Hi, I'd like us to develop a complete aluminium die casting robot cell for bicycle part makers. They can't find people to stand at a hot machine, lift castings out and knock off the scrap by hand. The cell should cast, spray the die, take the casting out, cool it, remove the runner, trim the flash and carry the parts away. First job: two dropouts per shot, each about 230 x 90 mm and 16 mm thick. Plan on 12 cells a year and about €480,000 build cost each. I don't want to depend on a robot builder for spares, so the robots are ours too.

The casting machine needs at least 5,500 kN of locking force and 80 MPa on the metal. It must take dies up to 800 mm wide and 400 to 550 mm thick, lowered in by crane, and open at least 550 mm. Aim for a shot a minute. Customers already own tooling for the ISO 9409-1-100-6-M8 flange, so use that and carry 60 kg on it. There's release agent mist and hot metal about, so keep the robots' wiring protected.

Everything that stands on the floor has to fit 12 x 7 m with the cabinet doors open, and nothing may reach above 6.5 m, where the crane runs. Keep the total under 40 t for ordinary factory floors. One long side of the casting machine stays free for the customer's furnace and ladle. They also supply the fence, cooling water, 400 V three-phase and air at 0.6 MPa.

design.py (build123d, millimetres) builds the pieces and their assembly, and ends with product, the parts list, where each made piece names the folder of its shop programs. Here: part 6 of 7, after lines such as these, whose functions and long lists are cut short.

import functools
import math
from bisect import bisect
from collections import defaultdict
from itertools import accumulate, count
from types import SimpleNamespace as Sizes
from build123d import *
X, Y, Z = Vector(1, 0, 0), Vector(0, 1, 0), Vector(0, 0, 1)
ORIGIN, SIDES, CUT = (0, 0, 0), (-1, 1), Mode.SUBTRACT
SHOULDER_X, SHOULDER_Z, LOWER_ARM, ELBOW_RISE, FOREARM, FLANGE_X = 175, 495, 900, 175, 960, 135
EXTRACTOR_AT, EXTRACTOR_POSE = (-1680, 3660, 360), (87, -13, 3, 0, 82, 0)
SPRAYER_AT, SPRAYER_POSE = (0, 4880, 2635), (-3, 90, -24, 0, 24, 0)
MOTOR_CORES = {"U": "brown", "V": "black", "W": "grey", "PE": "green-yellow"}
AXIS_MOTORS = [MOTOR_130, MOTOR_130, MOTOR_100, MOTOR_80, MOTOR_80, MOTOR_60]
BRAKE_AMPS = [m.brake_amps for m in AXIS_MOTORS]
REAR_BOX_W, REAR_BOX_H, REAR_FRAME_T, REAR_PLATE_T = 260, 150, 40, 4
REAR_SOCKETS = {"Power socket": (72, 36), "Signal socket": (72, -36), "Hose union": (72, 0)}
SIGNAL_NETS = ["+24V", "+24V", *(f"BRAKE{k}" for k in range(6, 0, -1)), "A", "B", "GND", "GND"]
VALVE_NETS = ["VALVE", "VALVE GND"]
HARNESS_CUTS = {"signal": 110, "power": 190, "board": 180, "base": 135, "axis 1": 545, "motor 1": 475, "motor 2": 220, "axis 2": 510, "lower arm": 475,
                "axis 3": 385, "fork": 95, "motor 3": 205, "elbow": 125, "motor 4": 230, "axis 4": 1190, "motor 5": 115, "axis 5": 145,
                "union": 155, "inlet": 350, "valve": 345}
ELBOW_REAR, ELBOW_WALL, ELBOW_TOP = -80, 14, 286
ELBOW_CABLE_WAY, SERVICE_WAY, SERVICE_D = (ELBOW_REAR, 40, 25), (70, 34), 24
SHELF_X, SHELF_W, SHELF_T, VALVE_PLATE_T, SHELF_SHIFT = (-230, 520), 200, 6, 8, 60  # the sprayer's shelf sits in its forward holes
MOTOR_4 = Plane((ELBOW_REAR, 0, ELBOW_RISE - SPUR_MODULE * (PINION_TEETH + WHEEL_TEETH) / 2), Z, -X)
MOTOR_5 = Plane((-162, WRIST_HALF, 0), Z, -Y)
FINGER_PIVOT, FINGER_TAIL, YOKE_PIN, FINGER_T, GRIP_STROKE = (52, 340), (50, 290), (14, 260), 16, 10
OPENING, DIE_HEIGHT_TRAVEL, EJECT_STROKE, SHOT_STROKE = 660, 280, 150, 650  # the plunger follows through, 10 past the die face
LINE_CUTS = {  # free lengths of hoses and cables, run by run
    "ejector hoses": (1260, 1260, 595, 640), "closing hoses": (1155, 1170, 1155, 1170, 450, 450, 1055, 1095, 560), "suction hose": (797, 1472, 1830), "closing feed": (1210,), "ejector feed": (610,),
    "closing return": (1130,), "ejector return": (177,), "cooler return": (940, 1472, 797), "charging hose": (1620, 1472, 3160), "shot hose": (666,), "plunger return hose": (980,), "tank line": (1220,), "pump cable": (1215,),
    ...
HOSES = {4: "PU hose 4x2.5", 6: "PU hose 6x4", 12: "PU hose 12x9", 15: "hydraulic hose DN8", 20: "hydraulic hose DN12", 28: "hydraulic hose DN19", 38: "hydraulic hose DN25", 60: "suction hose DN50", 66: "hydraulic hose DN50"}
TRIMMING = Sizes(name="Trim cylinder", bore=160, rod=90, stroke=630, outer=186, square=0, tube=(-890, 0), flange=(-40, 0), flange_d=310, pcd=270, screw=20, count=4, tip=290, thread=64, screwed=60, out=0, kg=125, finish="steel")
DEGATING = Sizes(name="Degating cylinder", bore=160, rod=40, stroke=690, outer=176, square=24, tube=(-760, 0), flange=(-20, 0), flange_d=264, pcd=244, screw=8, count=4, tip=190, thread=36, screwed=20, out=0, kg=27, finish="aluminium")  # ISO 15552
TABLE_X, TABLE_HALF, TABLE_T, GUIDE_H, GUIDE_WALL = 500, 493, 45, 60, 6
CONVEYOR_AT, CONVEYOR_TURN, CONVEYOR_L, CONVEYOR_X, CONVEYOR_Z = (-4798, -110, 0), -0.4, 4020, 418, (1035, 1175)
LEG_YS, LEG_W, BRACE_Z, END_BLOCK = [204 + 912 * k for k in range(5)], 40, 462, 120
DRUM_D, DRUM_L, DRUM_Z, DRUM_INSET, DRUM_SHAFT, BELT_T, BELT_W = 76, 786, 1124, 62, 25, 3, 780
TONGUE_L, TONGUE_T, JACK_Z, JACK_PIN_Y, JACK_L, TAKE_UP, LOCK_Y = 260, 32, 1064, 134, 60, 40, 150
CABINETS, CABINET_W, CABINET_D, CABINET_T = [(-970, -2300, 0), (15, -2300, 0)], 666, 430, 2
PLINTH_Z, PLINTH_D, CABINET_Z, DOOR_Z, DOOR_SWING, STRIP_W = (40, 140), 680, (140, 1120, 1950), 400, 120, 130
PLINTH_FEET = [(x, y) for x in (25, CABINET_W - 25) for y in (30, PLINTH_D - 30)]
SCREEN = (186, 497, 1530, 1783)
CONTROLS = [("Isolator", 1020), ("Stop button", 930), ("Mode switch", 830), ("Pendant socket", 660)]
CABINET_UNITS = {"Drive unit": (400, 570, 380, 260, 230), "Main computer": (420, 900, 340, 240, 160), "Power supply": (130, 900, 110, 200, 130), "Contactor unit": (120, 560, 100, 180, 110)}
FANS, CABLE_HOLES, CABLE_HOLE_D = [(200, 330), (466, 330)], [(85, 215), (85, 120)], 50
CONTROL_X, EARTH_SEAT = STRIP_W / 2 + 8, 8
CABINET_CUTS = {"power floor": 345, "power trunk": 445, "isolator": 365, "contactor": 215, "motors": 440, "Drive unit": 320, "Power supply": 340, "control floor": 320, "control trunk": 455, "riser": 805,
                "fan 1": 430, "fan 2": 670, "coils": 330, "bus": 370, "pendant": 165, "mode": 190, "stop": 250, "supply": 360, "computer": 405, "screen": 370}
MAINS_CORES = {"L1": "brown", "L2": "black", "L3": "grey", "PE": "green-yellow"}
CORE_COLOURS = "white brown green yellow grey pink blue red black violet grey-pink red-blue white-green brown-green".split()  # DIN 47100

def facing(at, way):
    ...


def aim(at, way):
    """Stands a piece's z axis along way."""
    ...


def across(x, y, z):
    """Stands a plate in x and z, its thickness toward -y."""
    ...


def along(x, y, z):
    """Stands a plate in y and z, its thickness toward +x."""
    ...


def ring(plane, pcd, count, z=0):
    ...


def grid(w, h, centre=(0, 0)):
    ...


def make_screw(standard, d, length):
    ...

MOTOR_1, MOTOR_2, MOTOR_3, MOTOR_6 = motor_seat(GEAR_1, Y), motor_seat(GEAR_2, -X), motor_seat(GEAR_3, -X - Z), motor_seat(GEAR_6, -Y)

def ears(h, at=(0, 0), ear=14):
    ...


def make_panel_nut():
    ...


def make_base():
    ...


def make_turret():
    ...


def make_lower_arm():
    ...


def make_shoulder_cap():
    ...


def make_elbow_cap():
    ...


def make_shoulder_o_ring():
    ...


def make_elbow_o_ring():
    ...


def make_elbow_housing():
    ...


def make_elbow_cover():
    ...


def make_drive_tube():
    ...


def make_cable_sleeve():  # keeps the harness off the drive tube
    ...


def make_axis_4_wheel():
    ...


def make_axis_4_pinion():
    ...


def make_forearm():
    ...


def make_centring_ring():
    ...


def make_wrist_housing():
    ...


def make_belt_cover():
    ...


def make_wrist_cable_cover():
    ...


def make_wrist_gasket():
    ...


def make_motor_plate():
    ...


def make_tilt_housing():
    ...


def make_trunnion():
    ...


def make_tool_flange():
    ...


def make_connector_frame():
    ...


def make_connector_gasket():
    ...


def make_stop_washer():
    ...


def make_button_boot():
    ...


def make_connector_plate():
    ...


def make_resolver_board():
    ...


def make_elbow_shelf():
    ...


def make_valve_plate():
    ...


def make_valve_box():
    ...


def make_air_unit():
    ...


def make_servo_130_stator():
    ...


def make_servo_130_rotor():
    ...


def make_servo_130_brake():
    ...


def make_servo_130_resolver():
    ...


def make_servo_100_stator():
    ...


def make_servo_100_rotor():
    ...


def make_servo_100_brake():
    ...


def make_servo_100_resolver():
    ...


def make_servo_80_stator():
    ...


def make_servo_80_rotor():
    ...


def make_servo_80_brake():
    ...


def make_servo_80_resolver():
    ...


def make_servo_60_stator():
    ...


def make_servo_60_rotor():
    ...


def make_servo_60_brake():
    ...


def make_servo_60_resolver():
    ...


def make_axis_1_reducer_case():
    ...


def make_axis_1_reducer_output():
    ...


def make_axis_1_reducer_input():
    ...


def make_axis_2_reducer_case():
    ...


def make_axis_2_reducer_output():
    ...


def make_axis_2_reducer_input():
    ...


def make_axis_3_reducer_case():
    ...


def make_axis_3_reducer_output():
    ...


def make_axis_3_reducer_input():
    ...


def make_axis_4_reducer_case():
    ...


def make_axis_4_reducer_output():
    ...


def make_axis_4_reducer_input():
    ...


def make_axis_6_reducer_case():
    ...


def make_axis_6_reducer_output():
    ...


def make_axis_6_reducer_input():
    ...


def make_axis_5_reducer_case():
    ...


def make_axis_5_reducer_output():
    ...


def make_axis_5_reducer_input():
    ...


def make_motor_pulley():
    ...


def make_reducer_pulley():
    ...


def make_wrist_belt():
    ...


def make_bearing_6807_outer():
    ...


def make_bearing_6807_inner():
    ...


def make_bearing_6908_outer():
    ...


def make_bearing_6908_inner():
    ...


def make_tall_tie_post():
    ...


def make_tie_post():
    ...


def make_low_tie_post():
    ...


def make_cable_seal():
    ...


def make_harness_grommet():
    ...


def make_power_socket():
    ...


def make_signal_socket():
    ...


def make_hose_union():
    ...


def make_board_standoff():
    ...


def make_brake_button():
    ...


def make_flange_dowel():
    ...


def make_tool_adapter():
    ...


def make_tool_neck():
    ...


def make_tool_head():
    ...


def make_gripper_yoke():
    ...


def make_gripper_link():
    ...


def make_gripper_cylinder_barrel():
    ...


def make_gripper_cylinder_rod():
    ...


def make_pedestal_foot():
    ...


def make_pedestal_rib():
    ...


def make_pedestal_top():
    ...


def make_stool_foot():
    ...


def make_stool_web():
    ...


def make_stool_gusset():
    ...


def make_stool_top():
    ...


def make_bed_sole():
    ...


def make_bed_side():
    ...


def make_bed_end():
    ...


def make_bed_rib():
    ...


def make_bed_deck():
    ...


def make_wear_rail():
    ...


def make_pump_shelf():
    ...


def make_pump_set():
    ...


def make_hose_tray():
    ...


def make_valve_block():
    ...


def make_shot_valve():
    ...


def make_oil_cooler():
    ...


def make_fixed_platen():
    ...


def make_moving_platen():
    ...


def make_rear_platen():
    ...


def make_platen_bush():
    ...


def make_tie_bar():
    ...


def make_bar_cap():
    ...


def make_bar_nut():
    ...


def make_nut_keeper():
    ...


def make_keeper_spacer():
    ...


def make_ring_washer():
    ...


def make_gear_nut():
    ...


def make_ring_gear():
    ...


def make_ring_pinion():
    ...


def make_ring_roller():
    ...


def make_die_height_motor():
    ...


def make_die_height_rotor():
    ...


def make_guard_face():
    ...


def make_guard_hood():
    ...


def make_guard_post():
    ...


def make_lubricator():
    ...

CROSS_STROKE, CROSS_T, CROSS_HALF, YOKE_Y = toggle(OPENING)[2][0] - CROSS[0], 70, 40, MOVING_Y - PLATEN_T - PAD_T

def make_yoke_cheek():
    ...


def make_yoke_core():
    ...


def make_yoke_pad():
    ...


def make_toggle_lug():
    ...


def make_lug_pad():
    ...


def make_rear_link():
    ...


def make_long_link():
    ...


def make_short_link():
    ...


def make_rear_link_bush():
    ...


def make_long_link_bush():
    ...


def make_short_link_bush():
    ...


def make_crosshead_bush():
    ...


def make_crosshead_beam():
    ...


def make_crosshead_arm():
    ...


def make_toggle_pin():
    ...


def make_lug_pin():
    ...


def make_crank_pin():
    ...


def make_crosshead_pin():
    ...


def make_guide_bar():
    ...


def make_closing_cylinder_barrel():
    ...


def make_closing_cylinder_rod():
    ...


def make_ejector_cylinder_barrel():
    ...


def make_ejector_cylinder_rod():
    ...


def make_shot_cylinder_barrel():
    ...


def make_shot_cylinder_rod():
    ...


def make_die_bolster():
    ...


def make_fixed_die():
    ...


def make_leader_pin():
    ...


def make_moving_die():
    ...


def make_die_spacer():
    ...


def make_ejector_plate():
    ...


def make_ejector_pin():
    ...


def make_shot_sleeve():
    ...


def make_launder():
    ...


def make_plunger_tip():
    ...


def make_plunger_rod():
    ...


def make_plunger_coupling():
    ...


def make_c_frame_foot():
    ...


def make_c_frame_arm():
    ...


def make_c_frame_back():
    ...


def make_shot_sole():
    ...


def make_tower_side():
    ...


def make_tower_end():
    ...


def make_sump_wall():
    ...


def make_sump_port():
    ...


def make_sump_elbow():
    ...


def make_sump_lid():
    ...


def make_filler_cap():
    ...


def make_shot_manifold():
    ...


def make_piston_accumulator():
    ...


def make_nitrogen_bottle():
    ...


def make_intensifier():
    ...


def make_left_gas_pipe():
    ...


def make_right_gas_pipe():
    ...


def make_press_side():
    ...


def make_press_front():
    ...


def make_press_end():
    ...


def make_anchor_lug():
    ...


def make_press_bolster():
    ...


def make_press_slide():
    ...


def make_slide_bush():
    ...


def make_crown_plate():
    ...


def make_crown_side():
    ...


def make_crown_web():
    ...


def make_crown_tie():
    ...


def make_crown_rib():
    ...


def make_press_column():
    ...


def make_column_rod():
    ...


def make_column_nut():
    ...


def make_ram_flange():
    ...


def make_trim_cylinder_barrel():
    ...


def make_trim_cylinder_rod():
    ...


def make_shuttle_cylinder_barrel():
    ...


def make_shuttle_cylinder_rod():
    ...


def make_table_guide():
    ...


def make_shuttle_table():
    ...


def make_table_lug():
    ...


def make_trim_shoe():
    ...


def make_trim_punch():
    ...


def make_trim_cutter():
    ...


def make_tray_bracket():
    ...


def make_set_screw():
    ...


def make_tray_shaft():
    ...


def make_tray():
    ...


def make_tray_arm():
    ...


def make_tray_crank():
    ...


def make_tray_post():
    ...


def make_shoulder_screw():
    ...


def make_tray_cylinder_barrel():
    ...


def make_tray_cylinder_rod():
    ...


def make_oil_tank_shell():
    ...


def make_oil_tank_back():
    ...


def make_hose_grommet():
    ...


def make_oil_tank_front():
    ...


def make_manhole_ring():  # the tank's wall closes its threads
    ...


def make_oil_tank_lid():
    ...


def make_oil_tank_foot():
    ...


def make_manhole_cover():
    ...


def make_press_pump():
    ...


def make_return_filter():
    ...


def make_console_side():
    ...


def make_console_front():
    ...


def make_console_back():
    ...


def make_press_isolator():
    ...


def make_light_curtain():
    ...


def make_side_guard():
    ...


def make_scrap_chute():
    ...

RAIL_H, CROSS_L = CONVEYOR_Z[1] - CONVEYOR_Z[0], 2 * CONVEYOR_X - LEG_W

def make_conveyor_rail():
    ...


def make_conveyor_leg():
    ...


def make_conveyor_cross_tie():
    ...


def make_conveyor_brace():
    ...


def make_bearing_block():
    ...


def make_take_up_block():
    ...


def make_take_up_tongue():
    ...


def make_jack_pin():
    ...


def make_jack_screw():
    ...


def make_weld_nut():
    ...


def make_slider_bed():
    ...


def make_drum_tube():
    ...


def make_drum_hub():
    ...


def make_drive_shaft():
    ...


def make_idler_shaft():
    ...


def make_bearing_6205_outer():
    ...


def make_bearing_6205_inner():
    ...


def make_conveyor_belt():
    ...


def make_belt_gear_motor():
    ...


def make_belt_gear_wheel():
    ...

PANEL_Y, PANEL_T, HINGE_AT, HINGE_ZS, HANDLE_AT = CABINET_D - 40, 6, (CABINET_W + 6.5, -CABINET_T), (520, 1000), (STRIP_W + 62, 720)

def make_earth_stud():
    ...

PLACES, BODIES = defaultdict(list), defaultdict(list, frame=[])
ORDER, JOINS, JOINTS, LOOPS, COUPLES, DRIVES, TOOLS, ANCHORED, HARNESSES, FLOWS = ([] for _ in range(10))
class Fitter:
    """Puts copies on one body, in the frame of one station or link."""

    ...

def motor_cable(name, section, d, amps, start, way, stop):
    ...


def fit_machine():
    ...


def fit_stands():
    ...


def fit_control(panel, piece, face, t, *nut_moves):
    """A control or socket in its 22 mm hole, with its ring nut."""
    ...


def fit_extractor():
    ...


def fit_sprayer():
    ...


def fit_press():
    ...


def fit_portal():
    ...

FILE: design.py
def fit_conveyor():
    floor = Fitter(Pos(*CONVEYOR_AT) * Rot(0, 0, CONVEYOR_TURN))
    bench, ends, blocks, rails, legs = floor.aside(), (DRUM_INSET, CONVEYOR_L - DRUM_INSET), {}, [], []
    for s in SIDES:
        x = s * CONVEYOR_X
        if s > 0:
            ties = [bench.put("Conveyor cross tie", aim((-CROSS_L / 2, y, BRACE_Z), X), X, weld=leg) for y, leg in zip(LEG_YS, legs)]
            beds = bench.several("Slider bed", [across(0, y, 0) for y in (CONVEYOR_L / 2 - 2, CONVEYOR_L - END_BLOCK - 18)], X, weld=rails[0])
        rails.append(bench.put("Conveyor rail", aim((x, END_BLOCK, sum(CONVEYOR_Z) / 2), Y), X, weld=beds if s > 0 else []))
        legs = [bench.put("Conveyor leg", Pos(x, y, 0), X * s, weld=[rails[-1]] + ([ties[k]] if s > 0 else [])) for k, y in enumerate(LEG_YS)]
        ANCHORED.extend(legs)
        for k, y in enumerate(LEG_YS[:-1]):
            bench.put("Conveyor brace", aim((x, y + 40, BRACE_Z), Y), X * s, weld=legs[k:k + 2])
        blocks[s, ends[1]] = bench.put("Bearing block", Pos(x, ends[1], DRUM_Z) * Rot(0, 0, 180) * along(-LEG_W / 2, 0, 0), X * s, weld=rails[-1])
        bench.put("Weld nut", aim((x, LOCK_Y, CONVEYOR_Z[0]), -Z), -Z, weld=rails[-1])
    floor.group("conveyor frame", bench, -X * 900)
    for s, rail in zip(SIDES, rails):
        side = floor.on(at=Pos(s * CONVEYOR_X, 0, 0))
        bench = side.aside()
        blocks[s, ends[0]] = bench.put("Take-up block", along(-LEG_W / 2, ends[0], DRUM_Z))
        bench.put("Take-up tongue", along(-TONGUE_T / 2, 0, 0), Y, weld=blocks[s, ends[0]])
        side.group(f"take-up of {rail.lower()}", bench, -Y)
        side.put("Jack pin", along(-LEG_W / 2, JACK_PIN_Y, JACK_Z), X * s, press=rail)
        side.put("Jack screw", aim((0, JACK_PIN_Y - 6 - JACK_L, JACK_Z), -Y), -Y)
        side.put("Set screw", aim((0, LOCK_Y, CONVEYOR_Z[0] + 4 - 25), -Z), -Z)
    drums = []
    for y, name, piece, end in zip(ends, ("idler drum", "belt"), ("Idler shaft", "Drive shaft"), SIDES):
        drum = floor.joint(name, "hinge", (0, y, DRUM_Z), X)
        bench = drum.aside()
        drums.append(bench.put("Drum tube", aim((4 - DRUM_L / 2, y, DRUM_Z), X)))
        hubs = [bench.put("Drum hub", aim((s * DRUM_L / 2, y, DRUM_Z), -X * s), X * s, weld=drums[-1]) for s in SIDES]
        drum.group(name + " roller", bench, Y * end * 150)
        shaft = drum.put(piece, aim((-CONVEYOR_X - LEG_W / 2, y, DRUM_Z), X), -X * 1000, press=hubs)
        for s in SIDES:
            rings = floor.unit([("Bearing 6205 outer", floor.body), ("Bearing 6205 inner", name)], aim((s * (CONVEYOR_X + 4), y, DRUM_Z), X * s), X * s * 120)
            JOINS.extend([[rings[0], blocks[s, y], "press"], [rings[1], shaft, "press"]])
    seat = facing((CONVEYOR_X + LEG_W / 2, ends[1], DRUM_Z), X)
    motor = floor.unit([("Belt gear motor", floor.body), ("Belt gear wheel", "belt")], seat, X * 85)
    JOINS.append([motor[1], shaft, "press"])
    floor.screws(8, 25, ring(seat, 100, 4, 8), X)
    COUPLES.append({"follows": "idler drum", "drive": "belt", "between": drums, "belt": floor.put("Conveyor belt", along(-BELT_W / 2, 0, DRUM_Z), "wound")})
    motor_cable("belt motor cable", 1.5, 9, 1.6, floor.duct(seat.origin.X + 15, LEG_YS[-1]), [floor.tie(legs[-1], (seat.origin.X + 5, LEG_YS[-1], 350), Z)], floor.port(motor[0], seat.from_local_coords((0, -330, 85)), -Z, "lead"))
    DRIVES.append({"joint": "belt", "by": motor, "rated": 80, "peak": 140, "speed": 170})

def fit_cabinet(k, at):
    box, t = Fitter(Pos(*at)), CABINET_T
    bench = box.aside()
    plinth = bench.put("Plinth", across(0, PLINTH_D, 0))
    for y, s in zip((0, PLINTH_D + 4), SIDES):
        bench.put("Plinth end", across(0, y, 0), Y * s, weld=plinth)
    bench.several("Nut M10", [aim((*foot, PLINTH_Z[0]), -Z) for foot in PLINTH_FEET], -Z)
    ANCHORED.extend(bench.several("Levelling foot", [Pos(*foot) for foot in PLINTH_FEET], -Z))
    box.group(f"plinth {k}", bench)
    bottom = box.put("Cabinet deck", Pos(0, 0, CABINET_Z[0]), weld=plinth)
    lower = box.put("Lower shell", Pos(0, 0, CABINET_Z[0] + t), weld=bottom)
    panel = box.put("Mounting plate", across(0, PANEL_Y + PANEL_T, 0), -Y * 450, weld=lower)
    x, z, width, _, _ = CABINET_UNITS["Contactor unit"]
    earth(f"cabinet {k}", box, panel, Plane((30, PANEL_Y, z - 80), Z, -Y), box.port(f"Contactor unit-{k}", (x - width / 2, PANEL_Y - 60, z + 40), -X, "ferrule"))
    roof = box.put("Cabinet deck", Pos(0, 0, CABINET_Z[1] - t), weld=lower)
    deck = box.put("Cabinet deck", Pos(0, 0, CABINET_Z[1]), weld=roof)
    upper = box.put("Upper shell", Pos(0, 0, CABINET_Z[1] + t), weld=deck)
    for sheet, z in zip((bottom, deck), CABINET_Z):
        box.several("Cabinet grommet", [Pos(*hole, z + t) for hole in CABLE_HOLES], [Z * 30, -Y * 400], press=sheet)
    box.put("Cabinet lid", Pos(0, 0, CABINET_Z[2] - t), weld=upper)
    front = box.put("Upper front", across(0, 0, 0), -Y, weld=upper)
    sill = box.put("Socket panel", across(0, 0, 0), -Y, weld=lower)
    box.put("Switch strip", across(0, 0, 0), -Y, weld=lower)
    box.put("Cabinet skirt", along(0, 0, 0), -Y, weld=sill)
    fans = box.several("Cabinet fan", [aim((x, CABINET_D, z), Y) for x, z in FANS], Y)
    box.screws(5, 12, [(u, CABINET_D - t, v) for fan in FANS for u, v in grid(105, 105, fan)[::3]], -Y, out=[-Y * 150, Z * 300, -Y * 400])
    duct = box.put("Duct back", along(t, 0, 0), Y, weld=[lower, plinth])
    box.several("Duct side", [along(x, 0, 0) for x in (0, CABINET_W - t)], Y, weld=duct)
    door = box.joint(f"door {k}", "hinge", (*HINGE_AT, DOOR_Z), Z, (0, DOOR_SWING), holds_by="hand", lifts_off=True, after={f"latch {k}": 90})
    latch = door.joint(f"latch {k}", "hinge", (HANDLE_AT[0], 0, HANDLE_AT[1]), Y, (0, 90), holds_by=[f"Door handle-{k}", f"Door cam-{k}"])
    units = {}
    for piece, (x, z, _, h, _) in sorted(CABINET_UNITS.items(), key=lambda unit: unit[1]):
        through_door = [Vector(400 - x, 0, 760 - z), -Y * 500] if x < 2 * STRIP_W else [-Y * 500]
        units[piece] = box.put(piece, across(x, PANEL_Y, z), [-Y * 180, *through_door])
        box.screws(5, 10, [(u, PANEL_Y - 4, v) for u, v in ears(h, (x, z))], -Y, out=[-Y * 180, *through_door])
    for piece, z in CONTROLS:
        units[piece] = fit_control(box, piece, Plane(across(CONTROL_X, -t, z)), t, X * 150, -Y * 400)
    units["Screen"] = box.put("Screen", across(0, -t, 0), -Y, snap=front)
    wire_cabinet(k, box, (lower, upper), units, fans)
    bench = door.aside()
    leaf = bench.put("Cabinet door", across(0, 0, 0))
    fit_control(bench, "Door handle", Plane(across(HANDLE_AT[0], -t, HANDLE_AT[1])), t)
    bench.on(latch.body).put("Door cam", across(HANDLE_AT[0], -t, HANDLE_AT[1]), Y * 60)
    door.group(f"door {k}", bench, [X * 20, -Y * 400])
    for z in HINGE_ZS:
        halves = box.unit([("Hinge pin half", box.body), ("Hinge socket half", door.body)], Pos(*HINGE_AT, z), X * 100)
        JOINS.extend([half, other, "weld"] for half, other in zip(halves, (lower, leaf)))


def axis_nets(k):
    """The pins of an axis' plug on the resolver board."""
    return ["EXC", "GND", f"SIN{k}", "MID", f"COS{k}", "MID", f"BRAKE{k}", "GND"]


def wire_arm(name, link, motors, holds, panel, sockets, board, box):
    """One harness from the connector plate through the hollow axes to all six motors and the valve box on the elbow, and the board's own lead."""
    base, turret, lower, elbow, wrist, tilt, rear = (getattr(link, key).point for key in ("base", "turret", "lower", "elbow", "wrist", "tilt", "rear"))
    inlet = lambda k, poles: {"on": panel, "drawn": sockets[k], "by": f"M23 {poles}", "at": rear((*list(REAR_SOCKETS.values())[k], 16 - REAR_PLATE_T)), "out": link.rear.way(Z), "fitted_in_place": True}
    under_box = lambda dx, by: {**link.elbow.port(box, (SERVICE_WAY[0] + dx, SERVICE_WAY[1], ELBOW_TOP + SHELF_T + VALVE_PLATE_T), -Z, by), "row": link.elbow.way(Y), "pitch": 2}
    ends = {"power": inlet(0, 26), "union": link.rear.port(sockets[2], (*REAR_SOCKETS["Hose union"], 16 - REAR_PLATE_T), Z), "inlet": under_box(4, "fitting"), "valve": under_box(-7, "lead")}
    wires = [[net, f"power.{25 + n}", f"valve.{n + 1}", f"AWG24 PTFE {colour}", 0.25] for n, (net, colour) in enumerate(zip(VALVE_NETS, ("orange", "blue")))]
    holds["fan"] = {"at": base((-280, 0, 80)), "along": link.base.way(X)}
    holds["fork"] = {"at": elbow((-3, 4, 4)), "along": link.elbow.way(Vector(-0.3, 1, 0.4).normalized())}
    carriers = (link.turret, link.turret, link.elbow, link.elbow, link.wrist, link.tilt)
    for k, (on, seat, m, (stator, _)) in enumerate(zip(carriers, (MOTOR_1, MOTOR_2, MOTOR_3, MOTOR_4, MOTOR_5, MOTOR_6), AXIS_MOTORS, motors), 1):
        on = on.on(at=seat.location)
        ends[f"m{k}"] = {"on": stator, "by": m.plug, "at": on.point(m.socket[0]), "out": on.way(m.socket[1]), "row": on.way(Y), "fitted_in_place": True}
        ends[f"r{k}"] = {"board": board, "ref": f"J{k + 1}", "keyed": "numbered sleeves"}
        wires += [[core if core == "PE" else f"{core}{k}", f"power.{4 * k - 3 + n}", f"m{k}.{n + 1}", f"{m.wire} PTFE {colour}", m.amps * (core != "PE")]
                  for n, (core, colour) in enumerate(MOTOR_CORES.items())]
        wires += [[net, f"r{k}.{n + 1}", f"m{k}.{n + 5}", f"AWG{26 if n < 6 else 24} PTFE {colour}", 0.02 if n < 6 else m.brake_amps]
                  for n, (net, colour) in enumerate(zip(axis_nets(k), ("white", "brown", "green", "yellow", "grey", "violet", "red", "blue")))]
    cut = HARNESS_CUTS
    runs = [["power", cut["power"], "fan", cut["base"], "base"], *([f"r{k}", cut["board"], "fan"] for k in range(1, 7)),
            ["base", cut["axis 1"], base((-60, 0, 76)), base((0, 0, 140)), turret((0, 0, 265)), turret((55, 45, 365)), "turret"],
            ["turret", cut["motor 1"], turret((50, 65, 350)), turret((-10, 62, 285)), turret((-80, 70, 276)), turret((-110, 84, 296)), turret((-110, 84, 345)), "m1"],
            ["turret", cut["motor 2"], turret((143, 68, 470)), turret((151, 100, SHOULDER_Z)), turret((151, 140, SHOULDER_Z)), "m2"],
            ["turret", cut["axis 2"], turret((160, 50, 480)), lower((0, 15, 0)), lower((0, -115, 0)), lower((0, -168, 60)), "low", cut["lower arm"], "high"],
            ["high", cut["axis 3"], lower((0, -168, LOWER_ARM - 60)), elbow((0, -115, 0)), elbow((0, -30, 0)), "fork", cut["fork"], elbow((-25, 34, 20)), "elbow"],
            ["elbow", cut["motor 3"], elbow((-30, 44, 12)), elbow((-11.3, 70, -11.3)), elbow((-11.3, 110, -11.3)), "m3"],
            ["union", cut["union"], "fan"],
            *(["fork", cut[end], elbow((-5, 44, 55)), elbow((SERVICE_WAY[0] + dx, 46, 170)), elbow((SERVICE_WAY[0] + dx, SERVICE_WAY[1], 245)), end] for end, dx in (("inlet", 4), ("valve", -7))),
            ["elbow", cut["elbow"], elbow(ELBOW_CABLE_WAY), elbow((-120, 56, 55)), "rear"],
            ["rear", cut["motor 4"], elbow((-150, 56, 170)), elbow((-215, 25, 185)), elbow((-243, 8, 160)), "m4"],
            ["rear", cut["axis 4"], elbow((-132, 56, 165)), elbow((-128, 20, 185)), elbow((ELBOW_REAR - 10, 0, ELBOW_RISE)), elbow((240, 0, ELBOW_RISE)),
             wrist((-270, 0, 0)), wrist((-218, -25, 0)), wrist((-205, -62, 0)), wrist((-140, -98, 0)), "wrist"],
            ["wrist", cut["motor 5"], wrist((-140, -94, 16)), "m5"],
            ["wrist", cut["axis 5"], wrist((-30, -103, 0)), tilt((0, -78, 0)), "m6"]]
    HARNESSES.append({"name": f"{name} harness", "after": holds["wrist"]["tie"], "ends": ends, "holds": holds, "runs": [{"via": via, "cover": "braid"} for via in runs], "wires": wires,
                      "cables": [{"kind": HOSES[6], "d": 6, "from": "union", "to": "inlet"}]})
    amps = {"+24V": sum(BRAKE_AMPS) / 2, "GND": sum(BRAKE_AMPS) / 2, **{f"BRAKE{k}": a for k, a in enumerate(BRAKE_AMPS, 1)}}
    HARNESSES.append({"name": f"{name} signal lead", "after": f"@{name} board", "ends": {"socket": inlet(1, 12), "board": {"board": board, "ref": "J1"}},
                      "runs": [{"via": ["socket", cut["signal"], rear((50, -8, 55)), "board"], "cover": "twisted"}],
                      "wires": [[net, f"socket.{n}", f"board.{n}", "AWG22 PTFE " + {"+24V": "red", "GND": "blue", "A": "green", "B": "yellow"}.get(net, "orange"), amps.get(net, 0.05)] for n, net in enumerate(SIGNAL_NETS, 1)]})


def earth(name, box, sheet, foot, terminal):
    """Welds a stud to the sheet, and bonds it to the earth terminal of a unit."""
    stud = box.put("Earth stud", foot, foot.z_dir * 60, weld=sheet)
    ends = {"stud": {**box.port(stud, foot.offset(EARTH_SEAT).origin, foot.x_dir, "ring M6"), "row": box.way(foot.z_dir)}, "terminal": terminal}
    HARNESSES.append({"name": f"{name} earth", "after": terminal["on"], "ends": ends, "runs": [["stud", *LINE_CUTS[name.split()[0] + " earth"], "terminal"]], "wires": [["PE", "stud.1", "terminal.1", "6 mm2 green-yellow"]]})


def loom(name, ends, holds, runs, cables, after):
    """cables: (start, stop, size, nets, amps); each takes the next free pins at both its ends."""
    pins, listed = defaultdict(lambda: count(1)), []
    for start, stop, size, nets, amps in cables:
        colours = {net: MAINS_CORES.get(net[:2], "black" if "600 V" in size else CORE_COLOURS[k]) for k, net in enumerate(nets)}
        cores = [[net, str(next(pins[start])), str(next(pins[stop])), colours[net], amps * (net != "PE") if net in ("+24V", "GND") or "600 V" in size else 0.1] for net in nets]
        listed.append({"kind": f"{len(nets)}x{size} cable", "from": start, "to": stop, "cores": cores})
    HARNESSES.append({"name": name, "after": after, "ends": ends, "holds": holds, "runs": runs, "cables": listed})


def wire_cabinet(k, box, shells, units, fans):
    """Power and control run apart, up the left wall; mains and the arm's two cables go on in the floor duct."""
    def front(piece, u, v, by):
        x, z, _, _, depth = CABINET_UNITS[piece]
        return {**box.port(units[piece], (x + u, PANEL_Y - depth, z + v), -Y, by), "row": box.way(Z)}

    def behind(piece, y, dz=0, out=Y):
        return {**box.port(units[piece], (CONTROL_X, y - CABINET_T, dict(CONTROLS)[piece] + dz), out, "ferrule"), "row": box.way(X), "pitch": 3}

    wall = lambda y, z, bundle: {"by": "glue", "on": shells[z > CABINET_Z[1]], "at": box.point((CABINET_T + bundle / 2 + 1, y, z)), "along": box.way(Z)}
    power, control = ([box.point((*at, z)) for z in CABINET_Z[:2]] for at in CABLE_HOLES)
    (_, power_y), (_, control_y) = CABLE_HOLES
    mains, low_volts, data, last, cut = list(MAINS_CORES), ["+24V", "GND"], ["TX+", "TX-", "RX+", "RX-"], units["Pendant socket"], CABINET_CUTS
    motors = [core if core == "PE" else f"{core}{axis}" for axis in range(1, 7) for core in MOTOR_CORES]
    loom(f"cabinet {k} power",
         {"floor": box.duct(*CABLE_HOLES[0]), "isolator": behind("Isolator", 40), "contactor": front("Contactor unit", -25, 50, "ferrule"), "drive": front("Drive unit", -150, -50, "pluggable 5.08 24")},
         {"low": wall(power_y, 330, 26), "high": wall(power_y, 760, 17)},
         [["floor", cut["power floor"], power[0], "low", cut["power trunk"], "high", cut["isolator"], "isolator"], ["high", cut["contactor"], "contactor"], ["low", cut["motors"], "drive"]],
         [("floor", "isolator", "4 600 V", mains, 12), ("isolator", "contactor", "4 600 V", mains, 12), ("drive", "floor", "1.5 600 V", motors, 5)], last)
    for piece, v, to, size, amps in (("Drive unit", -18, (-150, 90), 2.5, 11), ("Power supply", 16, (20, -60), 1.5, 1)):
        ends = {"contactor": front("Contactor unit", -25, v, "pluggable 5.08 4"), "unit": front(piece, *to, "pluggable 5.08 4")}
        loom(f"cabinet {k} {piece.lower()} feed", ends, {}, [["contactor", cut[piece], "unit"]], [("contactor", "unit", f"{size} 600 V", mains, amps)], last)
    ends = {"floor": box.duct(*CABLE_HOLES[1]), "supply": front("Power supply", -20, 50, "pluggable 5.08 6"), "computer": front("Main computer", -130, 0, "pluggable 5.08 36"),
            "coils": front("Contactor unit", -25, -50, "pluggable 3.81 6"), "bus": front("Drive unit", -100, 90, "pluggable 3.81 4"),
            "stop": behind("Stop button", 40), "mode": behind("Mode switch", 40), "pendant": behind("Pendant socket", 20),
            "screen": box.port(units["Screen"], (SCREEN[0] + 60, 55 - CABINET_T, SCREEN[2] + 60), Y, "M12 8"),
            **{f"fan {n + 1}": box.port(fan, (x, CABINET_D, z), -Y, "lead") for n, (fan, (x, z)) in enumerate(zip(fans, FANS))}}
    branches = {"low": ("fan 1", "fan 2"), "middle": ("coils", "bus", "pendant", "mode", "stop", "supply", "computer"), "top": ("screen",)}
    loom(f"cabinet {k} control", ends, {"low": wall(control_y, 300, 14), "middle": wall(control_y, 740, 20), "top": wall(control_y, 1400, 7)},
         [["floor", cut["control floor"], control[0], "low", cut["control trunk"], "middle", cut["riser"], control[1], "top"], *([hold, cut[end], end] for hold, group in branches.items() for end in group)],
         [("supply", "computer", "1.5", low_volts, 9), *(("supply", fan, "0.25", low_volts, 0.25) for fan in branches["low"]),
          ("stop", "coils", "0.5", ["STOP1", "STOP2", "STOP3", "STOP4"], 0), ("computer", "coils", "0.5", ["MOTORS ON", "GND"], 0.4), ("mode", "computer", "0.5", ["+24V", "AUTO"], 0.1),
          ("computer", "bus", "0.25 screened", data, 0), *(("computer", end, "0.25 screened", low_volts + data, 1) for end in ("screen", "pendant")),
          ("computer", "floor", "0.5 screened", SIGNAL_NETS + VALVE_NETS, sum(BRAKE_AMPS) / 2)], last)


def cycle():
    """One casting: spray, close, shoot, open, take out, quench, lay in the trim die, trim, drop on the tray, which tips it onto the belt. Faster than life."""
    drawn = {"extractor": EXTRACTOR_POSE, "sprayer": SPRAYER_POSE}
    posed = lambda arm, *pose: {f"{arm} {k + 1}": angle - drawn[arm][k] for k, angle in enumerate(pose)}
    waiting, in_die = posed("extractor", 43, -35, 53, -74, -50, 66), posed("extractor", 71, 1, 27, -36, -33, 31)
    over_table, on_table, before_press = posed("extractor", -106, -25, 5, 0, 110, -26), posed("extractor", -106, -4, -8, 0, 102, -26), posed("extractor", -94, -40, 42, 0, -2, 0)
    steps = [(0.6, posed("sprayer", 2, 83, -5, 46, 16, 20)),
             (0.7, {**posed("sprayer", 0, 32, 18, 0, 39, 0), **posed("extractor", 70, -35, 30, 0, 85, 0)}),
             (0.7, {"closing": math.floor(CROSS_STROKE), **posed("extractor", 43, -35, 53, -74, -10, 66)}),
             (0.3, {"plunger": 560}),
             (0.7, {"closing": 0, "plunger": SHOT_STROKE, "degating ram": DEGATING.stroke}),
             (0.3, {**waiting, "plunger": 0}),
             (0.5, {**in_die, "degating ram": 0}),
             (0.3, {"ejector": 80, "grip": GRIP_STROKE}),
             (0.6, {**waiting, "ejector": 0}),
             (0.6, posed("extractor", 0, -20, 20, 0, 85, 0)),
             (0.4, posed("extractor", 0, 5, 30, 0, 54, 0)),
             (0.4, posed("extractor", -20, -25, 5, 0, 110, 0)),
             (0.6, over_table),
             (0.4, {**on_table, "grip": 0}),
             (0.5, {**over_table, "shuttle": TABLE_X}),
             (0.4, {"trim ram": TRIMMING.stroke}),
             (0.3, {"trim ram": 0}),
             (0.2, {"shuttle": 0}),
             (0.3, {**on_table, "grip": GRIP_STROKE}),
             (0.3, over_table),
             (0.3, posed("extractor", -94, -45, 42, 0, 85, 0)),
             (0.2, before_press),
             (0.5, {**posed("extractor", -94, 27, -19, 0, -9, 0), "grip": 0}),
             (0.4, before_press),
             (0.2, {**posed("extractor", -94, -45, 42, 0, 85, 0), "tray ram": 40}),
             (0.5, {**posed("extractor", 0, -25, 5, 0, 95, 0), "tray ram": 0, "belt": 80}),
             (0.6, {**posed("extractor", *EXTRACTOR_POSE), **posed("sprayer", 2, 83, -5, 46, 16, -43), "belt": 170}),
             (0.4, {**posed("sprayer", *SPRAYER_POSE), "belt": 230})]
    return [{"move": move, "seconds": seconds} for seconds, move in steps]


def fit_cell():
    fit_machine()
    fit_press()
    fit_conveyor()
    fit_stands()
    fit_extractor()
    fit_sprayer()
    fit_portal()
    for k, at in enumerate(CABINETS):
        fit_cabinet(k + 1, at)


if __name__ == "__main__":
    fit_cell()
    assembly = Compound(children=[
        *[at * make_hose_tray() for at in PLACES["Hose tray"]],  # Hose tray
        *[at * make_bed_sole() for at in PLACES["Bed sole"]],  # Bed sole
        *[at * make_bed_side() for at in PLACES["Bed side"]],  # Bed side
        *[at * make_pump_shelf() for at in PLACES["Pump shelf"]],  # Pump shelf
        *[at * make_bed_rib() for at in PLACES["Bed rib"]],  # Bed rib
        *[at * make_bed_end() for at in PLACES["Bed end"]],  # Bed end
        *[at * make_bed_deck() for at in PLACES["Bed deck"]],  # Bed deck
        *[at * make_valve_block() for at in PLACES["Valve block"]],  # Valve block
        *[at * make_screw("ISO4762", 8, 25) for at in PLACES["Screw M8x25"]],  # Screw M8x25
        *[at * make_oil_cooler() for at in PLACES["Oil cooler"]],  # Oil cooler
        *[at * make_screw("ISO4762", 10, 25) for at in PLACES["Screw M10x25"]],  # Screw M10x25
        *[at * make_pump_set() for at in PLACES["Pump set"]],  # Pump set
        *[at * make_screw("ISO4762", 16, 45) for at in PLACES["Screw M16x45"]],  # Screw M16x45
        *[at * make_wear_rail() for at in PLACES["Wear rail"]],  # Wear rail
        *[at * make_screw("ISO10642", 10, 30) for at in PLACES["Sunk screw M10x30"]],  # Sunk screw M10x30
        *[at * make_fixed_platen() for at in PLACES["Fixed platen"]],  # Fixed platen
        *[at * make_screw("ISO4762", 20, 70) for at in PLACES["Screw M20x70"]],  # Screw M20x70
        *[at * make_moving_platen() for at in PLACES["Moving platen"]],  # Moving platen
        *[at * make_platen_bush() for at in PLACES["Platen bush"]],  # Platen bush
        *[at * make_ejector_cylinder_barrel() for at in PLACES["Ejector cylinder barrel"]],  # Ejector cylinder barrel
        *[at * make_ejector_cylinder_rod() for at in PLACES["Ejector cylinder rod"]],  # Ejector cylinder rod
        *[at * make_screw("ISO4762", 16, 55) for at in PLACES["Screw M16x55"]],  # Screw M16x55
        *[at * make_tall_tie_post() for at in PLACES["Tall tie post"]],  # Tall tie post
        *[at * make_lubricator() for at in PLACES["Lubricator"]],  # Lubricator
        *[at * make_screw("ISO4762", 5, 12) for at in PLACES["Screw M5x12"]],  # Screw M5x12
        *[at * make_rear_platen() for at in PLACES["Rear platen"]],  # Rear platen
        *[at * make_yoke_core() for at in PLACES["Yoke core"]],  # Yoke core
        *[at * make_yoke_cheek() for at in PLACES["Yoke cheek"]],  # Yoke cheek
        *[at * make_yoke_pad() for at in PLACES["Yoke pad"]],  # Yoke pad
        *[at * make_crosshead_beam() for at in PLACES["Crosshead beam"]],  # Crosshead beam
        *[at * make_crosshead_arm() for at in PLACES["Crosshead arm"]],  # Crosshead arm
        *[at * make_crosshead_bush() for at in PLACES["Crosshead bush"]],  # Crosshead bush
        *[at * make_guide_bar() for at in PLACES["Guide bar"]],  # Guide bar
        *[at * make_short_link() for at in PLACES["Short link"]],  # Short link
        *[at * make_short_link_bush() for at in PLACES["Short link bush"]],  # Short link bush
        *[at * make_crosshead_pin() for at in PLACES["Crosshead pin"]],  # Crosshead pin
        *[at * make_rear_link() for at in PLACES["Rear link"]],  # Rear link
        *[at * make_rear_link_bush() for at in PLACES["Rear link bush"]],  # Rear link bush
        *[at * make_crank_pin() for at in PLACES["Crank pin"]],  # Crank pin
        *[at * make_lug_pad() for at in PLACES["Lug pad"]],  # Lug pad
        *[at * make_toggle_lug() for at in PLACES["Toggle lug"]],  # Toggle lug
        *[at * make_lug_pin() for at in PLACES["Lug pin"]],  # Lug pin
        *[at * make_long_link() for at in PLACES["Long link"]],  # Long link
        *[at * make_long_link_bush() for at in PLACES["Long link bush"]],  # Long link bush
        *[at * make_toggle_pin() for at in PLACES["Toggle pin"]],  # Toggle pin
        *[at * make_shot_sleeve() for at in PLACES["Shot sleeve"]],  # Shot sleeve
        *[at * make_die_bolster() for at in PLACES["Die bolster"]],  # Die bolster
        *[at * make_fixed_die() for at in PLACES["Fixed die"]],  # Fixed die
        *[at * make_leader_pin() for at in PLACES["Leader pin"]],  # Leader pin
        *[at * make_screw("ISO4762", 20, 300) for at in PLACES["Screw M20x300"]],  # Screw M20x300
        *[at * make_ejector_plate() for at in PLACES["Ejector plate"]],  # Ejector plate
        *[at * make_ejector_pin() for at in PLACES["Ejector pin"]],  # Ejector pin
        *[at * make_die_spacer() for at in PLACES["Die spacer"]],  # Die spacer
        *[at * make_moving_die() for at in PLACES["Moving die"]],  # Moving die
        *[at * make_screw("ISO4762", 20, 280) for at in PLACES["Screw M20x280"]],  # Screw M20x280
        *[at * make_tie_bar() for at in PLACES["Tie bar"]],  # Tie bar
        *[at * make_bar_nut() for at in PLACES["Bar nut"]],  # Bar nut
        *[at * make_screw("ISO4762", 12, 45) for at in PLACES["Screw M12x45"]],  # Screw M12x45
        *[at * make_set_screw() for at in PLACES["Set screw"]],  # Set screw
        *[at * make_die_height_motor() for at in PLACES["Die height motor"]],  # Die height motor
        *[at * make_die_height_rotor() for at in PLACES["Die height rotor"]],  # Die height rotor
        *[at * make_ring_pinion() for at in PLACES["Ring pinion"]],  # Ring pinion
        *[at * make_ring_washer() for at in PLACES["Ring washer"]],  # Ring washer
        *[at * make_ring_gear() for at in PLACES["Ring gear"]],  # Ring gear
        *[at * make_ring_roller() for at in PLACES["Ring roller"]],  # Ring roller
        *[at * make_gear_nut() for at in PLACES["Gear nut"]],  # Gear nut
        *[at * make_keeper_spacer() for at in PLACES["Keeper spacer"]],  # Keeper spacer
        *[at * make_nut_keeper() for at in PLACES["Nut keeper"]],  # Nut keeper
        *[at * make_screw("ISO4762", 12, 150) for at in PLACES["Screw M12x150"]],  # Screw M12x150
        *[at * make_guard_post() for at in PLACES["Guard post"]],  # Guard post
        *[at * make_bar_cap() for at in PLACES["Bar cap"]],  # Bar cap
        *[at * make_closing_cylinder_barrel() for at in PLACES["Closing cylinder barrel"]],  # Closing cylinder barrel
        *[at * make_closing_cylinder_rod() for at in PLACES["Closing cylinder rod"]],  # Closing cylinder rod
        *[at * make_guard_hood() for at in PLACES["Guard hood"]],  # Guard hood
        *[at * make_guard_face() for at in PLACES["Guard face"]],  # Guard face
        *[at * make_screw("ISO4762", 8, 20) for at in PLACES["Screw M8x20"]],  # Screw M8x20
        *[at * make_launder() for at in PLACES["Launder"]],  # Launder
        *[at * make_plunger_tip() for at in PLACES["Plunger tip"]],  # Plunger tip
        *[at * make_plunger_rod() for at in PLACES["Plunger rod"]],  # Plunger rod
        *[at * make_plunger_coupling() for at in PLACES["Plunger coupling"]],  # Plunger coupling
        *[at * make_c_frame_back() for at in PLACES["C-frame back"]],  # C-frame back
        *[at * make_c_frame_arm() for at in PLACES["C-frame arm"]],  # C-frame arm
        *[at * make_c_frame_foot() for at in PLACES["C-frame foot"]],  # C-frame foot
        *[at * make_shot_cylinder_barrel() for at in PLACES["Shot cylinder barrel"]],  # Shot cylinder barrel
        *[at * make_shot_cylinder_rod() for at in PLACES["Shot cylinder rod"]],  # Shot cylinder rod
        *[at * make_shot_sole() for at in PLACES["Shot sole"]],  # Shot sole
        *[at * make_tower_end() for at in PLACES["Tower end"]],  # Tower end
        *[at * make_tower_side() for at in PLACES["Tower side"]],  # Tower side
        *[at * make_shot_manifold() for at in PLACES["Shot manifold"]],  # Shot manifold
        *[at * make_sump_wall() for at in PLACES["Sump wall"]],  # Sump wall
        *[at * make_sump_lid() for at in PLACES["Sump lid"]],  # Sump lid
        *[at * make_sump_port() for at in PLACES["Sump port"]],  # Sump port
        *[at * make_sump_elbow() for at in PLACES["Sump elbow"]],  # Sump elbow
        *[at * make_filler_cap() for at in PLACES["Filler cap"]],  # Filler cap
        *[at * make_screw("ISO4762", 5, 10) for at in PLACES["Screw M5x10"]],  # Screw M5x10
        *[at * make_piston_accumulator() for at in PLACES["Piston accumulator"]],  # Piston accumulator
        *[at * make_nitrogen_bottle() for at in PLACES["Nitrogen bottle"]],  # Nitrogen bottle
        *[at * make_intensifier() for at in PLACES["Intensifier"]],  # Intensifier
        *[at * make_left_gas_pipe() for at in PLACES["Left gas pipe"]],  # Left gas pipe
        *[at * make_right_gas_pipe() for at in PLACES["Right gas pipe"]],  # Right gas pipe
        *[at * make_shot_valve() for at in PLACES["Shot valve"]],  # Shot valve
        *[at * make_screw("ISO4762", 20, 140) for at in PLACES["Screw M20x140"]],  # Screw M20x140
        *[at * make_press_end() for at in PLACES["Press end"]],  # Press end
        *[at * make_press_side() for at in PLACES["Press side"]],  # Press side
        *[at * make_press_front() for at in PLACES["Press front"]],  # Press front
        *[at * make_anchor_lug() for at in PLACES["Anchor lug"]],  # Anchor lug
        *[at * make_press_bolster() for at in PLACES["Press bolster"]],  # Press bolster
        *[at * make_table_guide() for at in PLACES["Table guide"]],  # Table guide
        *[at * make_tray_post() for at in PLACES["Tray post"]],  # Tray post
        *[at * make_scrap_chute() for at in PLACES["Scrap chute"]],  # Scrap chute
        *[at * make_shuttle_cylinder_barrel() for at in PLACES["Shuttle cylinder barrel"]],  # Shuttle cylinder barrel
        *[at * make_shuttle_cylinder_rod() for at in PLACES["Shuttle cylinder rod"]],  # Shuttle cylinder rod
        *[at * make_screw("ISO4762", 8, 30) for at in PLACES["Screw M8x30"]],  # Screw M8x30
        *[at * make_shuttle_table() for at in PLACES["Shuttle table"]],  # Shuttle table
        *[at * make_table_lug() for at in PLACES["Table lug"]],  # Table lug
        *[at * make_trim_shoe() for at in PLACES["Trim shoe"]],  # Trim shoe
        *[at * make_trim_punch() for at in PLACES["Trim punch"]],  # Trim punch
        *[at * make_screw("ISO10642", 10, 50) for at in PLACES["Sunk screw M10x50"]],  # Sunk screw M10x50
        *[at * make_press_column() for at in PLACES["Press column"]],  # Press column
        *[at * make_tray_shaft() for at in PLACES["Tray shaft"]],  # Tray shaft
        *[at * make_tray() for at in PLACES["Tray"]],  # Tray
        *[at * make_tray_arm() for at in PLACES["Tray arm"]],  # Tray arm
        *[at * make_tray_bracket() for at in PLACES["Tray bracket"]],  # Tray bracket
        *[at * make_tray_crank() for at in PLACES["Tray crank"]],  # Tray crank
        *[at * make_tray_cylinder_barrel() for at in PLACES["Tray cylinder barrel"]],  # Tray cylinder barrel
        *[at * make_tray_cylinder_rod() for at in PLACES["Tray cylinder rod"]],  # Tray cylinder rod
        *[at * make_shoulder_screw() for at in PLACES["Shoulder screw"]],  # Shoulder screw
        *[at * make_tie_post() for at in PLACES["Tie post"]],  # Tie post
        *[at * make_press_slide() for at in PLACES["Press slide"]],  # Press slide
        *[at * make_slide_bush() for at in PLACES["Slide bush"]],  # Slide bush
        *[at * make_ram_flange() for at in PLACES["Ram flange"]],  # Ram flange
        *[at * make_screw("ISO4762", 20, 60) for at in PLACES["Screw M20x60"]],  # Screw M20x60
        *[at * make_trim_cutter() for at in PLACES["Trim cutter"]],  # Trim cutter
        *[at * make_crown_plate() for at in PLACES["Crown plate"]],  # Crown plate
        *[at * make_crown_web() for at in PLACES["Crown web"]],  # Crown web
        *[at * make_crown_rib() for at in PLACES["Crown rib"]],  # Crown rib
        *[at * make_crown_side() for at in PLACES["Crown side"]],  # Crown side
        *[at * make_crown_tie() for at in PLACES["Crown tie"]],  # Crown tie
        *[at * make_column_rod() for at in PLACES["Column rod"]],  # Column rod
        *[at * make_column_nut() for at in PLACES["Column nut"]],  # Column nut
        *[at * make_trim_cylinder_barrel() for at in PLACES["Trim cylinder barrel"]],  # Trim cylinder barrel
        *[at * make_trim_cylinder_rod() for at in PLACES["Trim cylinder rod"]],  # Trim cylinder rod
        *[at * make_oil_tank_shell() for at in PLACES["Oil tank shell"]],  # Oil tank shell
        *[at * make_oil_tank_back() for at in PLACES["Oil tank back"]],  # Oil tank back
        *[at * make_oil_tank_front() for at in PLACES["Oil tank front"]],  # Oil tank front
        *[at * make_manhole_ring() for at in PLACES["Manhole ring"]],  # Manhole ring
        *[at * make_oil_tank_lid() for at in PLACES["Oil tank lid"]],  # Oil tank lid
        *[at * make_oil_tank_foot() for at in PLACES["Oil tank foot"]],  # Oil tank foot
        *[at * make_hose_grommet() for at in PLACES["Hose grommet"]],  # Hose grommet
        *[at * make_press_pump() for at in PLACES["Press pump"]],  # Press pump
        *[at * make_return_filter() for at in PLACES["Return filter"]],  # Return filter
        *[at * make_manhole_cover() for at in PLACES["Manhole cover"]],  # Manhole cover
        *[at * make_side_guard() for at in PLACES["Side guard"]],  # Side guard
        *[at * make_light_curtain() for at in PLACES["Light curtain"]],  # Light curtain
        *[at * make_screw("ISO4762", 6, 12) for at in PLACES["Screw M6x12"]],  # Screw M6x12
        *[at * make_console_front() for at in PLACES["Console front"]],  # Console front
        *[at * make_console_side() for at in PLACES["Console side"]],  # Console side
        *[at * make_earth_stud() for at in PLACES["Earth stud"]],  # Earth stud
        *[at * make_press_isolator() for at in PLACES["Press isolator"]],  # Press isolator
        *[at * make_panel_nut() for at in PLACES["Panel nut"]],  # Panel nut
        *[at * make_console_back() for at in PLACES["Console back"]],  # Console back
        *[at * make_conveyor_rail() for at in PLACES["Conveyor rail"]],  # Conveyor rail
        *[at * make_conveyor_leg() for at in PLACES["Conveyor leg"]],  # Conveyor leg
        *[at * make_conveyor_brace() for at in PLACES["Conveyor brace"]],  # Conveyor brace
        *[at * make_bearing_block() for at in PLACES["Bearing block"]],  # Bearing block
        *[at * make_weld_nut() for at in PLACES["Weld nut"]],  # Weld nut
        *[at * make_conveyor_cross_tie() for at in PLACES["Conveyor cross tie"]],  # Conveyor cross tie
        *[at * make_slider_bed() for at in PLACES["Slider bed"]],  # Slider bed
        *[at * make_take_up_block() for at in PLACES["Take-up block"]],  # Take-up block
        *[at * make_take_up_tongue() for at in PLACES["Take-up tongue"]],  # Take-up tongue
        *[at * make_jack_pin() for at in PLACES["Jack pin"]],  # Jack pin
        *[at * make_jack_screw() for at in PLACES["Jack screw"]],  # Jack screw
        *[at * make_drum_tube() for at in PLACES["Drum tube"]],  # Drum tube
        *[at * make_drum_hub() for at in PLACES["Drum hub"]],  # Drum hub
        *[at * make_idler_shaft() for at in PLACES["Idler shaft"]],  # Idler shaft
        *[at * make_bearing_6205_outer() for at in PLACES["Bearing 6205 outer"]],  # Bearing 6205 outer
        *[at * make_bearing_6205_inner() for at in PLACES["Bearing 6205 inner"]],  # Bearing 6205 inner
        *[at * make_drive_shaft() for at in PLACES["Drive shaft"]],  # Drive shaft
        *[at * make_belt_gear_motor() for at in PLACES["Belt gear motor"]],  # Belt gear motor
        *[at * make_belt_gear_wheel() for at in PLACES["Belt gear wheel"]],  # Belt gear wheel
        *[at * make_conveyor_belt() for at in PLACES["Conveyor belt"]],  # Conveyor belt
        *[at * make_pedestal_foot() for at in PLACES["Pedestal foot"]],  # Pedestal foot
        *[at * make_pedestal_rib() for at in PLACES["Pedestal rib"]],  # Pedestal rib
        *[at * make_pedestal_top() for at in PLACES["Pedestal top"]],  # Pedestal top
        *[at * make_stool_foot() for at in PLACES["Stool foot"]],  # Stool foot
        *[at * make_stool_web() for at in PLACES["Stool web"]],  # Stool web
        *[at * make_stool_gusset() for at in PLACES["Stool gusset"]],  # Stool gusset
        *[at * make_stool_top() for at in PLACES["Stool top"]],  # Stool top
        *[at * make_screw("ISO4762", 20, 50) for at in PLACES["Screw M20x50"]],  # Screw M20x50
        *[at * make_turret() for at in PLACES["Turret"]],  # Turret
        *[at * make_axis_1_reducer_case() for at in PLACES["Axis 1 reducer case"]],  # Axis 1 reducer case
        *[at * make_axis_1_reducer_output() for at in PLACES["Axis 1 reducer output"]],  # Axis 1 reducer output
        *[at * make_axis_1_reducer_input() for at in PLACES["Axis 1 reducer input"]],  # Axis 1 reducer input
        *[at * make_cable_seal() for at in PLACES["Cable seal"]],  # Cable seal
        *[at * make_servo_130_stator() for at in PLACES["Servo 130 stator"]],  # Servo 130 stator
        *[at * make_servo_130_rotor() for at in PLACES["Servo 130 rotor"]],  # Servo 130 rotor
        *[at * make_servo_130_brake() for at in PLACES["Servo 130 brake"]],  # Servo 130 brake
        *[at * make_servo_130_resolver() for at in PLACES["Servo 130 resolver"]],  # Servo 130 resolver
        *[at * make_base() for at in PLACES["Base"]],  # Base
        *[at * make_screw("ISO4762", 12, 40) for at in PLACES["Screw M12x40"]],  # Screw M12x40
        *[at * make_axis_2_reducer_case() for at in PLACES["Axis 2 reducer case"]],  # Axis 2 reducer case
        *[at * make_axis_2_reducer_output() for at in PLACES["Axis 2 reducer output"]],  # Axis 2 reducer output
        *[at * make_axis_2_reducer_input() for at in PLACES["Axis 2 reducer input"]],  # Axis 2 reducer input
        *[at * make_lower_arm() for at in PLACES["Lower arm"]],  # Lower arm
        *[at * make_screw("ISO4762", 16, 50) for at in PLACES["Screw M16x50"]],  # Screw M16x50
        *[at * make_elbow_housing() for at in PLACES["Elbow housing"]],  # Elbow housing
        *[at * make_axis_3_reducer_case() for at in PLACES["Axis 3 reducer case"]],  # Axis 3 reducer case
        *[at * make_axis_3_reducer_output() for at in PLACES["Axis 3 reducer output"]],  # Axis 3 reducer output
        *[at * make_axis_3_reducer_input() for at in PLACES["Axis 3 reducer input"]],  # Axis 3 reducer input
        *[at * make_screw("ISO4762", 10, 35) for at in PLACES["Screw M10x35"]],  # Screw M10x35
        *[at * make_servo_100_stator() for at in PLACES["Servo 100 stator"]],  # Servo 100 stator
        *[at * make_servo_100_rotor() for at in PLACES["Servo 100 rotor"]],  # Servo 100 rotor

        *[at * make_servo_100_brake() for at in PLACES["Servo 100 brake"]],  # Servo 100 brake
        *[at * make_servo_100_resolver() for at in PLACES["Servo 100 resolver"]],  # Servo 100 resolver
        *[at * make_drive_tube() for at in PLACES["Drive tube"]],  # Drive tube
        *[at * make_axis_4_wheel() for at in PLACES["Axis 4 wheel"]],  # Axis 4 wheel
        *[at * make_axis_4_reducer_case() for at in PLACES["Axis 4 reducer case"]],  # Axis 4 reducer case
        *[at * make_axis_4_reducer_output() for at in PLACES["Axis 4 reducer output"]],  # Axis 4 reducer output
        *[at * make_axis_4_reducer_input() for at in PLACES["Axis 4 reducer input"]],  # Axis 4 reducer input
        *[at * make_bearing_6807_outer() for at in PLACES["Bearing 6807 outer"]],  # Bearing 6807 outer
        *[at * make_bearing_6807_inner() for at in PLACES["Bearing 6807 inner"]],  # Bearing 6807 inner
        *[at * make_servo_80_stator() for at in PLACES["Servo 80 stator"]],  # Servo 80 stator
        *[at * make_servo_80_rotor() for at in PLACES["Servo 80 rotor"]],  # Servo 80 rotor
        *[at * make_servo_80_brake() for at in PLACES["Servo 80 brake"]],  # Servo 80 brake
        *[at * make_servo_80_resolver() for at in PLACES["Servo 80 resolver"]],  # Servo 80 resolver
        *[at * make_screw("ISO4762", 5, 20) for at in PLACES["Screw M5x20"]],  # Screw M5x20
        *[at * make_axis_4_pinion() for at in PLACES["Axis 4 pinion"]],  # Axis 4 pinion
        *[at * make_cable_sleeve() for at in PLACES["Cable sleeve"]],  # Cable sleeve
        *[at * make_forearm() for at in PLACES["Forearm"]],  # Forearm
        *[at * make_screw("ISO4762", 8, 35) for at in PLACES["Screw M8x35"]],  # Screw M8x35
        *[at * make_centring_ring() for at in PLACES["Centring ring"]],  # Centring ring
        *[at * make_wrist_housing() for at in PLACES["Wrist housing"]],  # Wrist housing
        *[at * make_tilt_housing() for at in PLACES["Tilt housing"]],  # Tilt housing
        *[at * make_axis_5_reducer_case() for at in PLACES["Axis 5 reducer case"]],  # Axis 5 reducer case
        *[at * make_axis_5_reducer_output() for at in PLACES["Axis 5 reducer output"]],  # Axis 5 reducer output
        *[at * make_axis_5_reducer_input() for at in PLACES["Axis 5 reducer input"]],  # Axis 5 reducer input
        *[at * make_screw("ISO4762", 8, 60) for at in PLACES["Screw M8x60"]],  # Screw M8x60
        *[at * make_bearing_6908_outer() for at in PLACES["Bearing 6908 outer"]],  # Bearing 6908 outer
        *[at * make_bearing_6908_inner() for at in PLACES["Bearing 6908 inner"]],  # Bearing 6908 inner
        *[at * make_trunnion() for at in PLACES["Trunnion"]],  # Trunnion
        *[at * make_motor_plate() for at in PLACES["Motor plate"]],  # Motor plate
        *[at * make_screw("ISO4762", 5, 14) for at in PLACES["Screw M5x14"]],  # Screw M5x14
        *[at * make_motor_pulley() for at in PLACES["Motor pulley"]],  # Motor pulley
        *[at * make_reducer_pulley() for at in PLACES["Reducer pulley"]],  # Reducer pulley
        *[at * make_wrist_belt() for at in PLACES["Wrist belt"]],  # Wrist belt
        *[at * make_axis_6_reducer_case() for at in PLACES["Axis 6 reducer case"]],  # Axis 6 reducer case
        *[at * make_axis_6_reducer_output() for at in PLACES["Axis 6 reducer output"]],  # Axis 6 reducer output
        *[at * make_axis_6_reducer_input() for at in PLACES["Axis 6 reducer input"]],  # Axis 6 reducer input
        *[at * make_servo_60_stator() for at in PLACES["Servo 60 stator"]],  # Servo 60 stator
        *[at * make_servo_60_rotor() for at in PLACES["Servo 60 rotor"]],  # Servo 60 rotor
        *[at * make_servo_60_brake() for at in PLACES["Servo 60 brake"]],  # Servo 60 brake
        *[at * make_servo_60_resolver() for at in PLACES["Servo 60 resolver"]],  # Servo 60 resolver
        *[at * make_screw("ISO4762", 4, 16) for at in PLACES["Screw M4x16"]],  # Screw M4x16
        *[at * make_tool_flange() for at in PLACES["Tool flange"]],  # Tool flange
        *[at * make_screw("ISO4762", 6, 16) for at in PLACES["Screw M6x16"]],  # Screw M6x16
        *[at * make_flange_dowel() for at in PLACES["Flange dowel"]],  # Flange dowel
        *[at * make_harness_grommet() for at in PLACES["Harness grommet"]],  # Harness grommet
        *[at * make_low_tie_post() for at in PLACES["Low tie post"]],  # Low tie post
        *[at * make_connector_gasket() for at in PLACES["Connector gasket"]],  # Connector gasket
        *[at * make_stop_washer() for at in PLACES["Stop washer"]],  # Stop washer
        *[at * make_connector_frame() for at in PLACES["Connector frame"]],  # Connector frame
        *[at * make_connector_plate() for at in PLACES["Connector plate"]],  # Connector plate
        *[at * make_power_socket() for at in PLACES["Power socket"]],  # Power socket
        *[at * make_signal_socket() for at in PLACES["Signal socket"]],  # Signal socket
        *[at * make_hose_union() for at in PLACES["Hose union"]],  # Hose union
        *[at * make_board_standoff() for at in PLACES["Board standoff"]],  # Board standoff
        *[at * make_button_boot() for at in PLACES["Button boot"]],  # Button boot
        *[at * make_resolver_board() for at in PLACES["Resolver board"]],  # Resolver board
        *[at * make_brake_button() for at in PLACES["Brake button"]],  # Brake button
        *[at * make_screw("ISO4762", 3, 8) for at in PLACES["Screw M3x8"]],  # Screw M3x8
        *[at * make_screw("ISO4762", 6, 55) for at in PLACES["Screw M6x55"]],  # Screw M6x55
        *[at * make_shoulder_cap() for at in PLACES["Shoulder cap"]],  # Shoulder cap
        *[at * make_shoulder_o_ring() for at in PLACES["Shoulder O-ring"]],  # Shoulder O-ring
        *[at * make_elbow_cap() for at in PLACES["Elbow cap"]],  # Elbow cap
        *[at * make_elbow_o_ring() for at in PLACES["Elbow O-ring"]],  # Elbow O-ring
        *[at * make_elbow_cover() for at in PLACES["Elbow cover"]],  # Elbow cover
        *[at * make_wrist_gasket() for at in PLACES["Wrist gasket"]],  # Wrist gasket
        *[at * make_wrist_cable_cover() for at in PLACES["Wrist cable cover"]],  # Wrist cable cover
        *[at * make_screw("ISO4762", 4, 20) for at in PLACES["Screw M4x20"]],  # Screw M4x20
        *[at * make_belt_cover() for at in PLACES["Belt cover"]],  # Belt cover
        *[at * make_elbow_shelf() for at in PLACES["Elbow shelf"]],  # Elbow shelf
        *[at * make_valve_plate() for at in PLACES["Valve plate"]],  # Valve plate
        *[at * make_valve_box() for at in PLACES["Valve box"]],  # Valve box
        *[at * make_air_unit() for at in PLACES["Air unit"]],  # Air unit
        *[at * make_tool_adapter() for at in PLACES["Tool adapter"]],  # Tool adapter
        *[at * make_tool_neck() for at in PLACES["Tool neck"]],  # Tool neck
        *[at * make_tool_head() for at in PLACES["Tool head"]],  # Tool head
        *[at * make_gripper_cylinder_barrel() for at in PLACES["Gripper cylinder barrel"]],  # Gripper cylinder barrel
        *[at * make_gripper_cylinder_rod() for at in PLACES["Gripper cylinder rod"]],  # Gripper cylinder rod
        *[at * make_screw("ISO4762", 6, 25) for at in PLACES["Screw M6x25"]],  # Screw M6x25
        *[at * make_gripper_yoke() for at in PLACES["Gripper yoke"]],  # Gripper yoke
        *[at * make_gripper_link() for at in PLACES["Gripper link"]],  # Gripper link
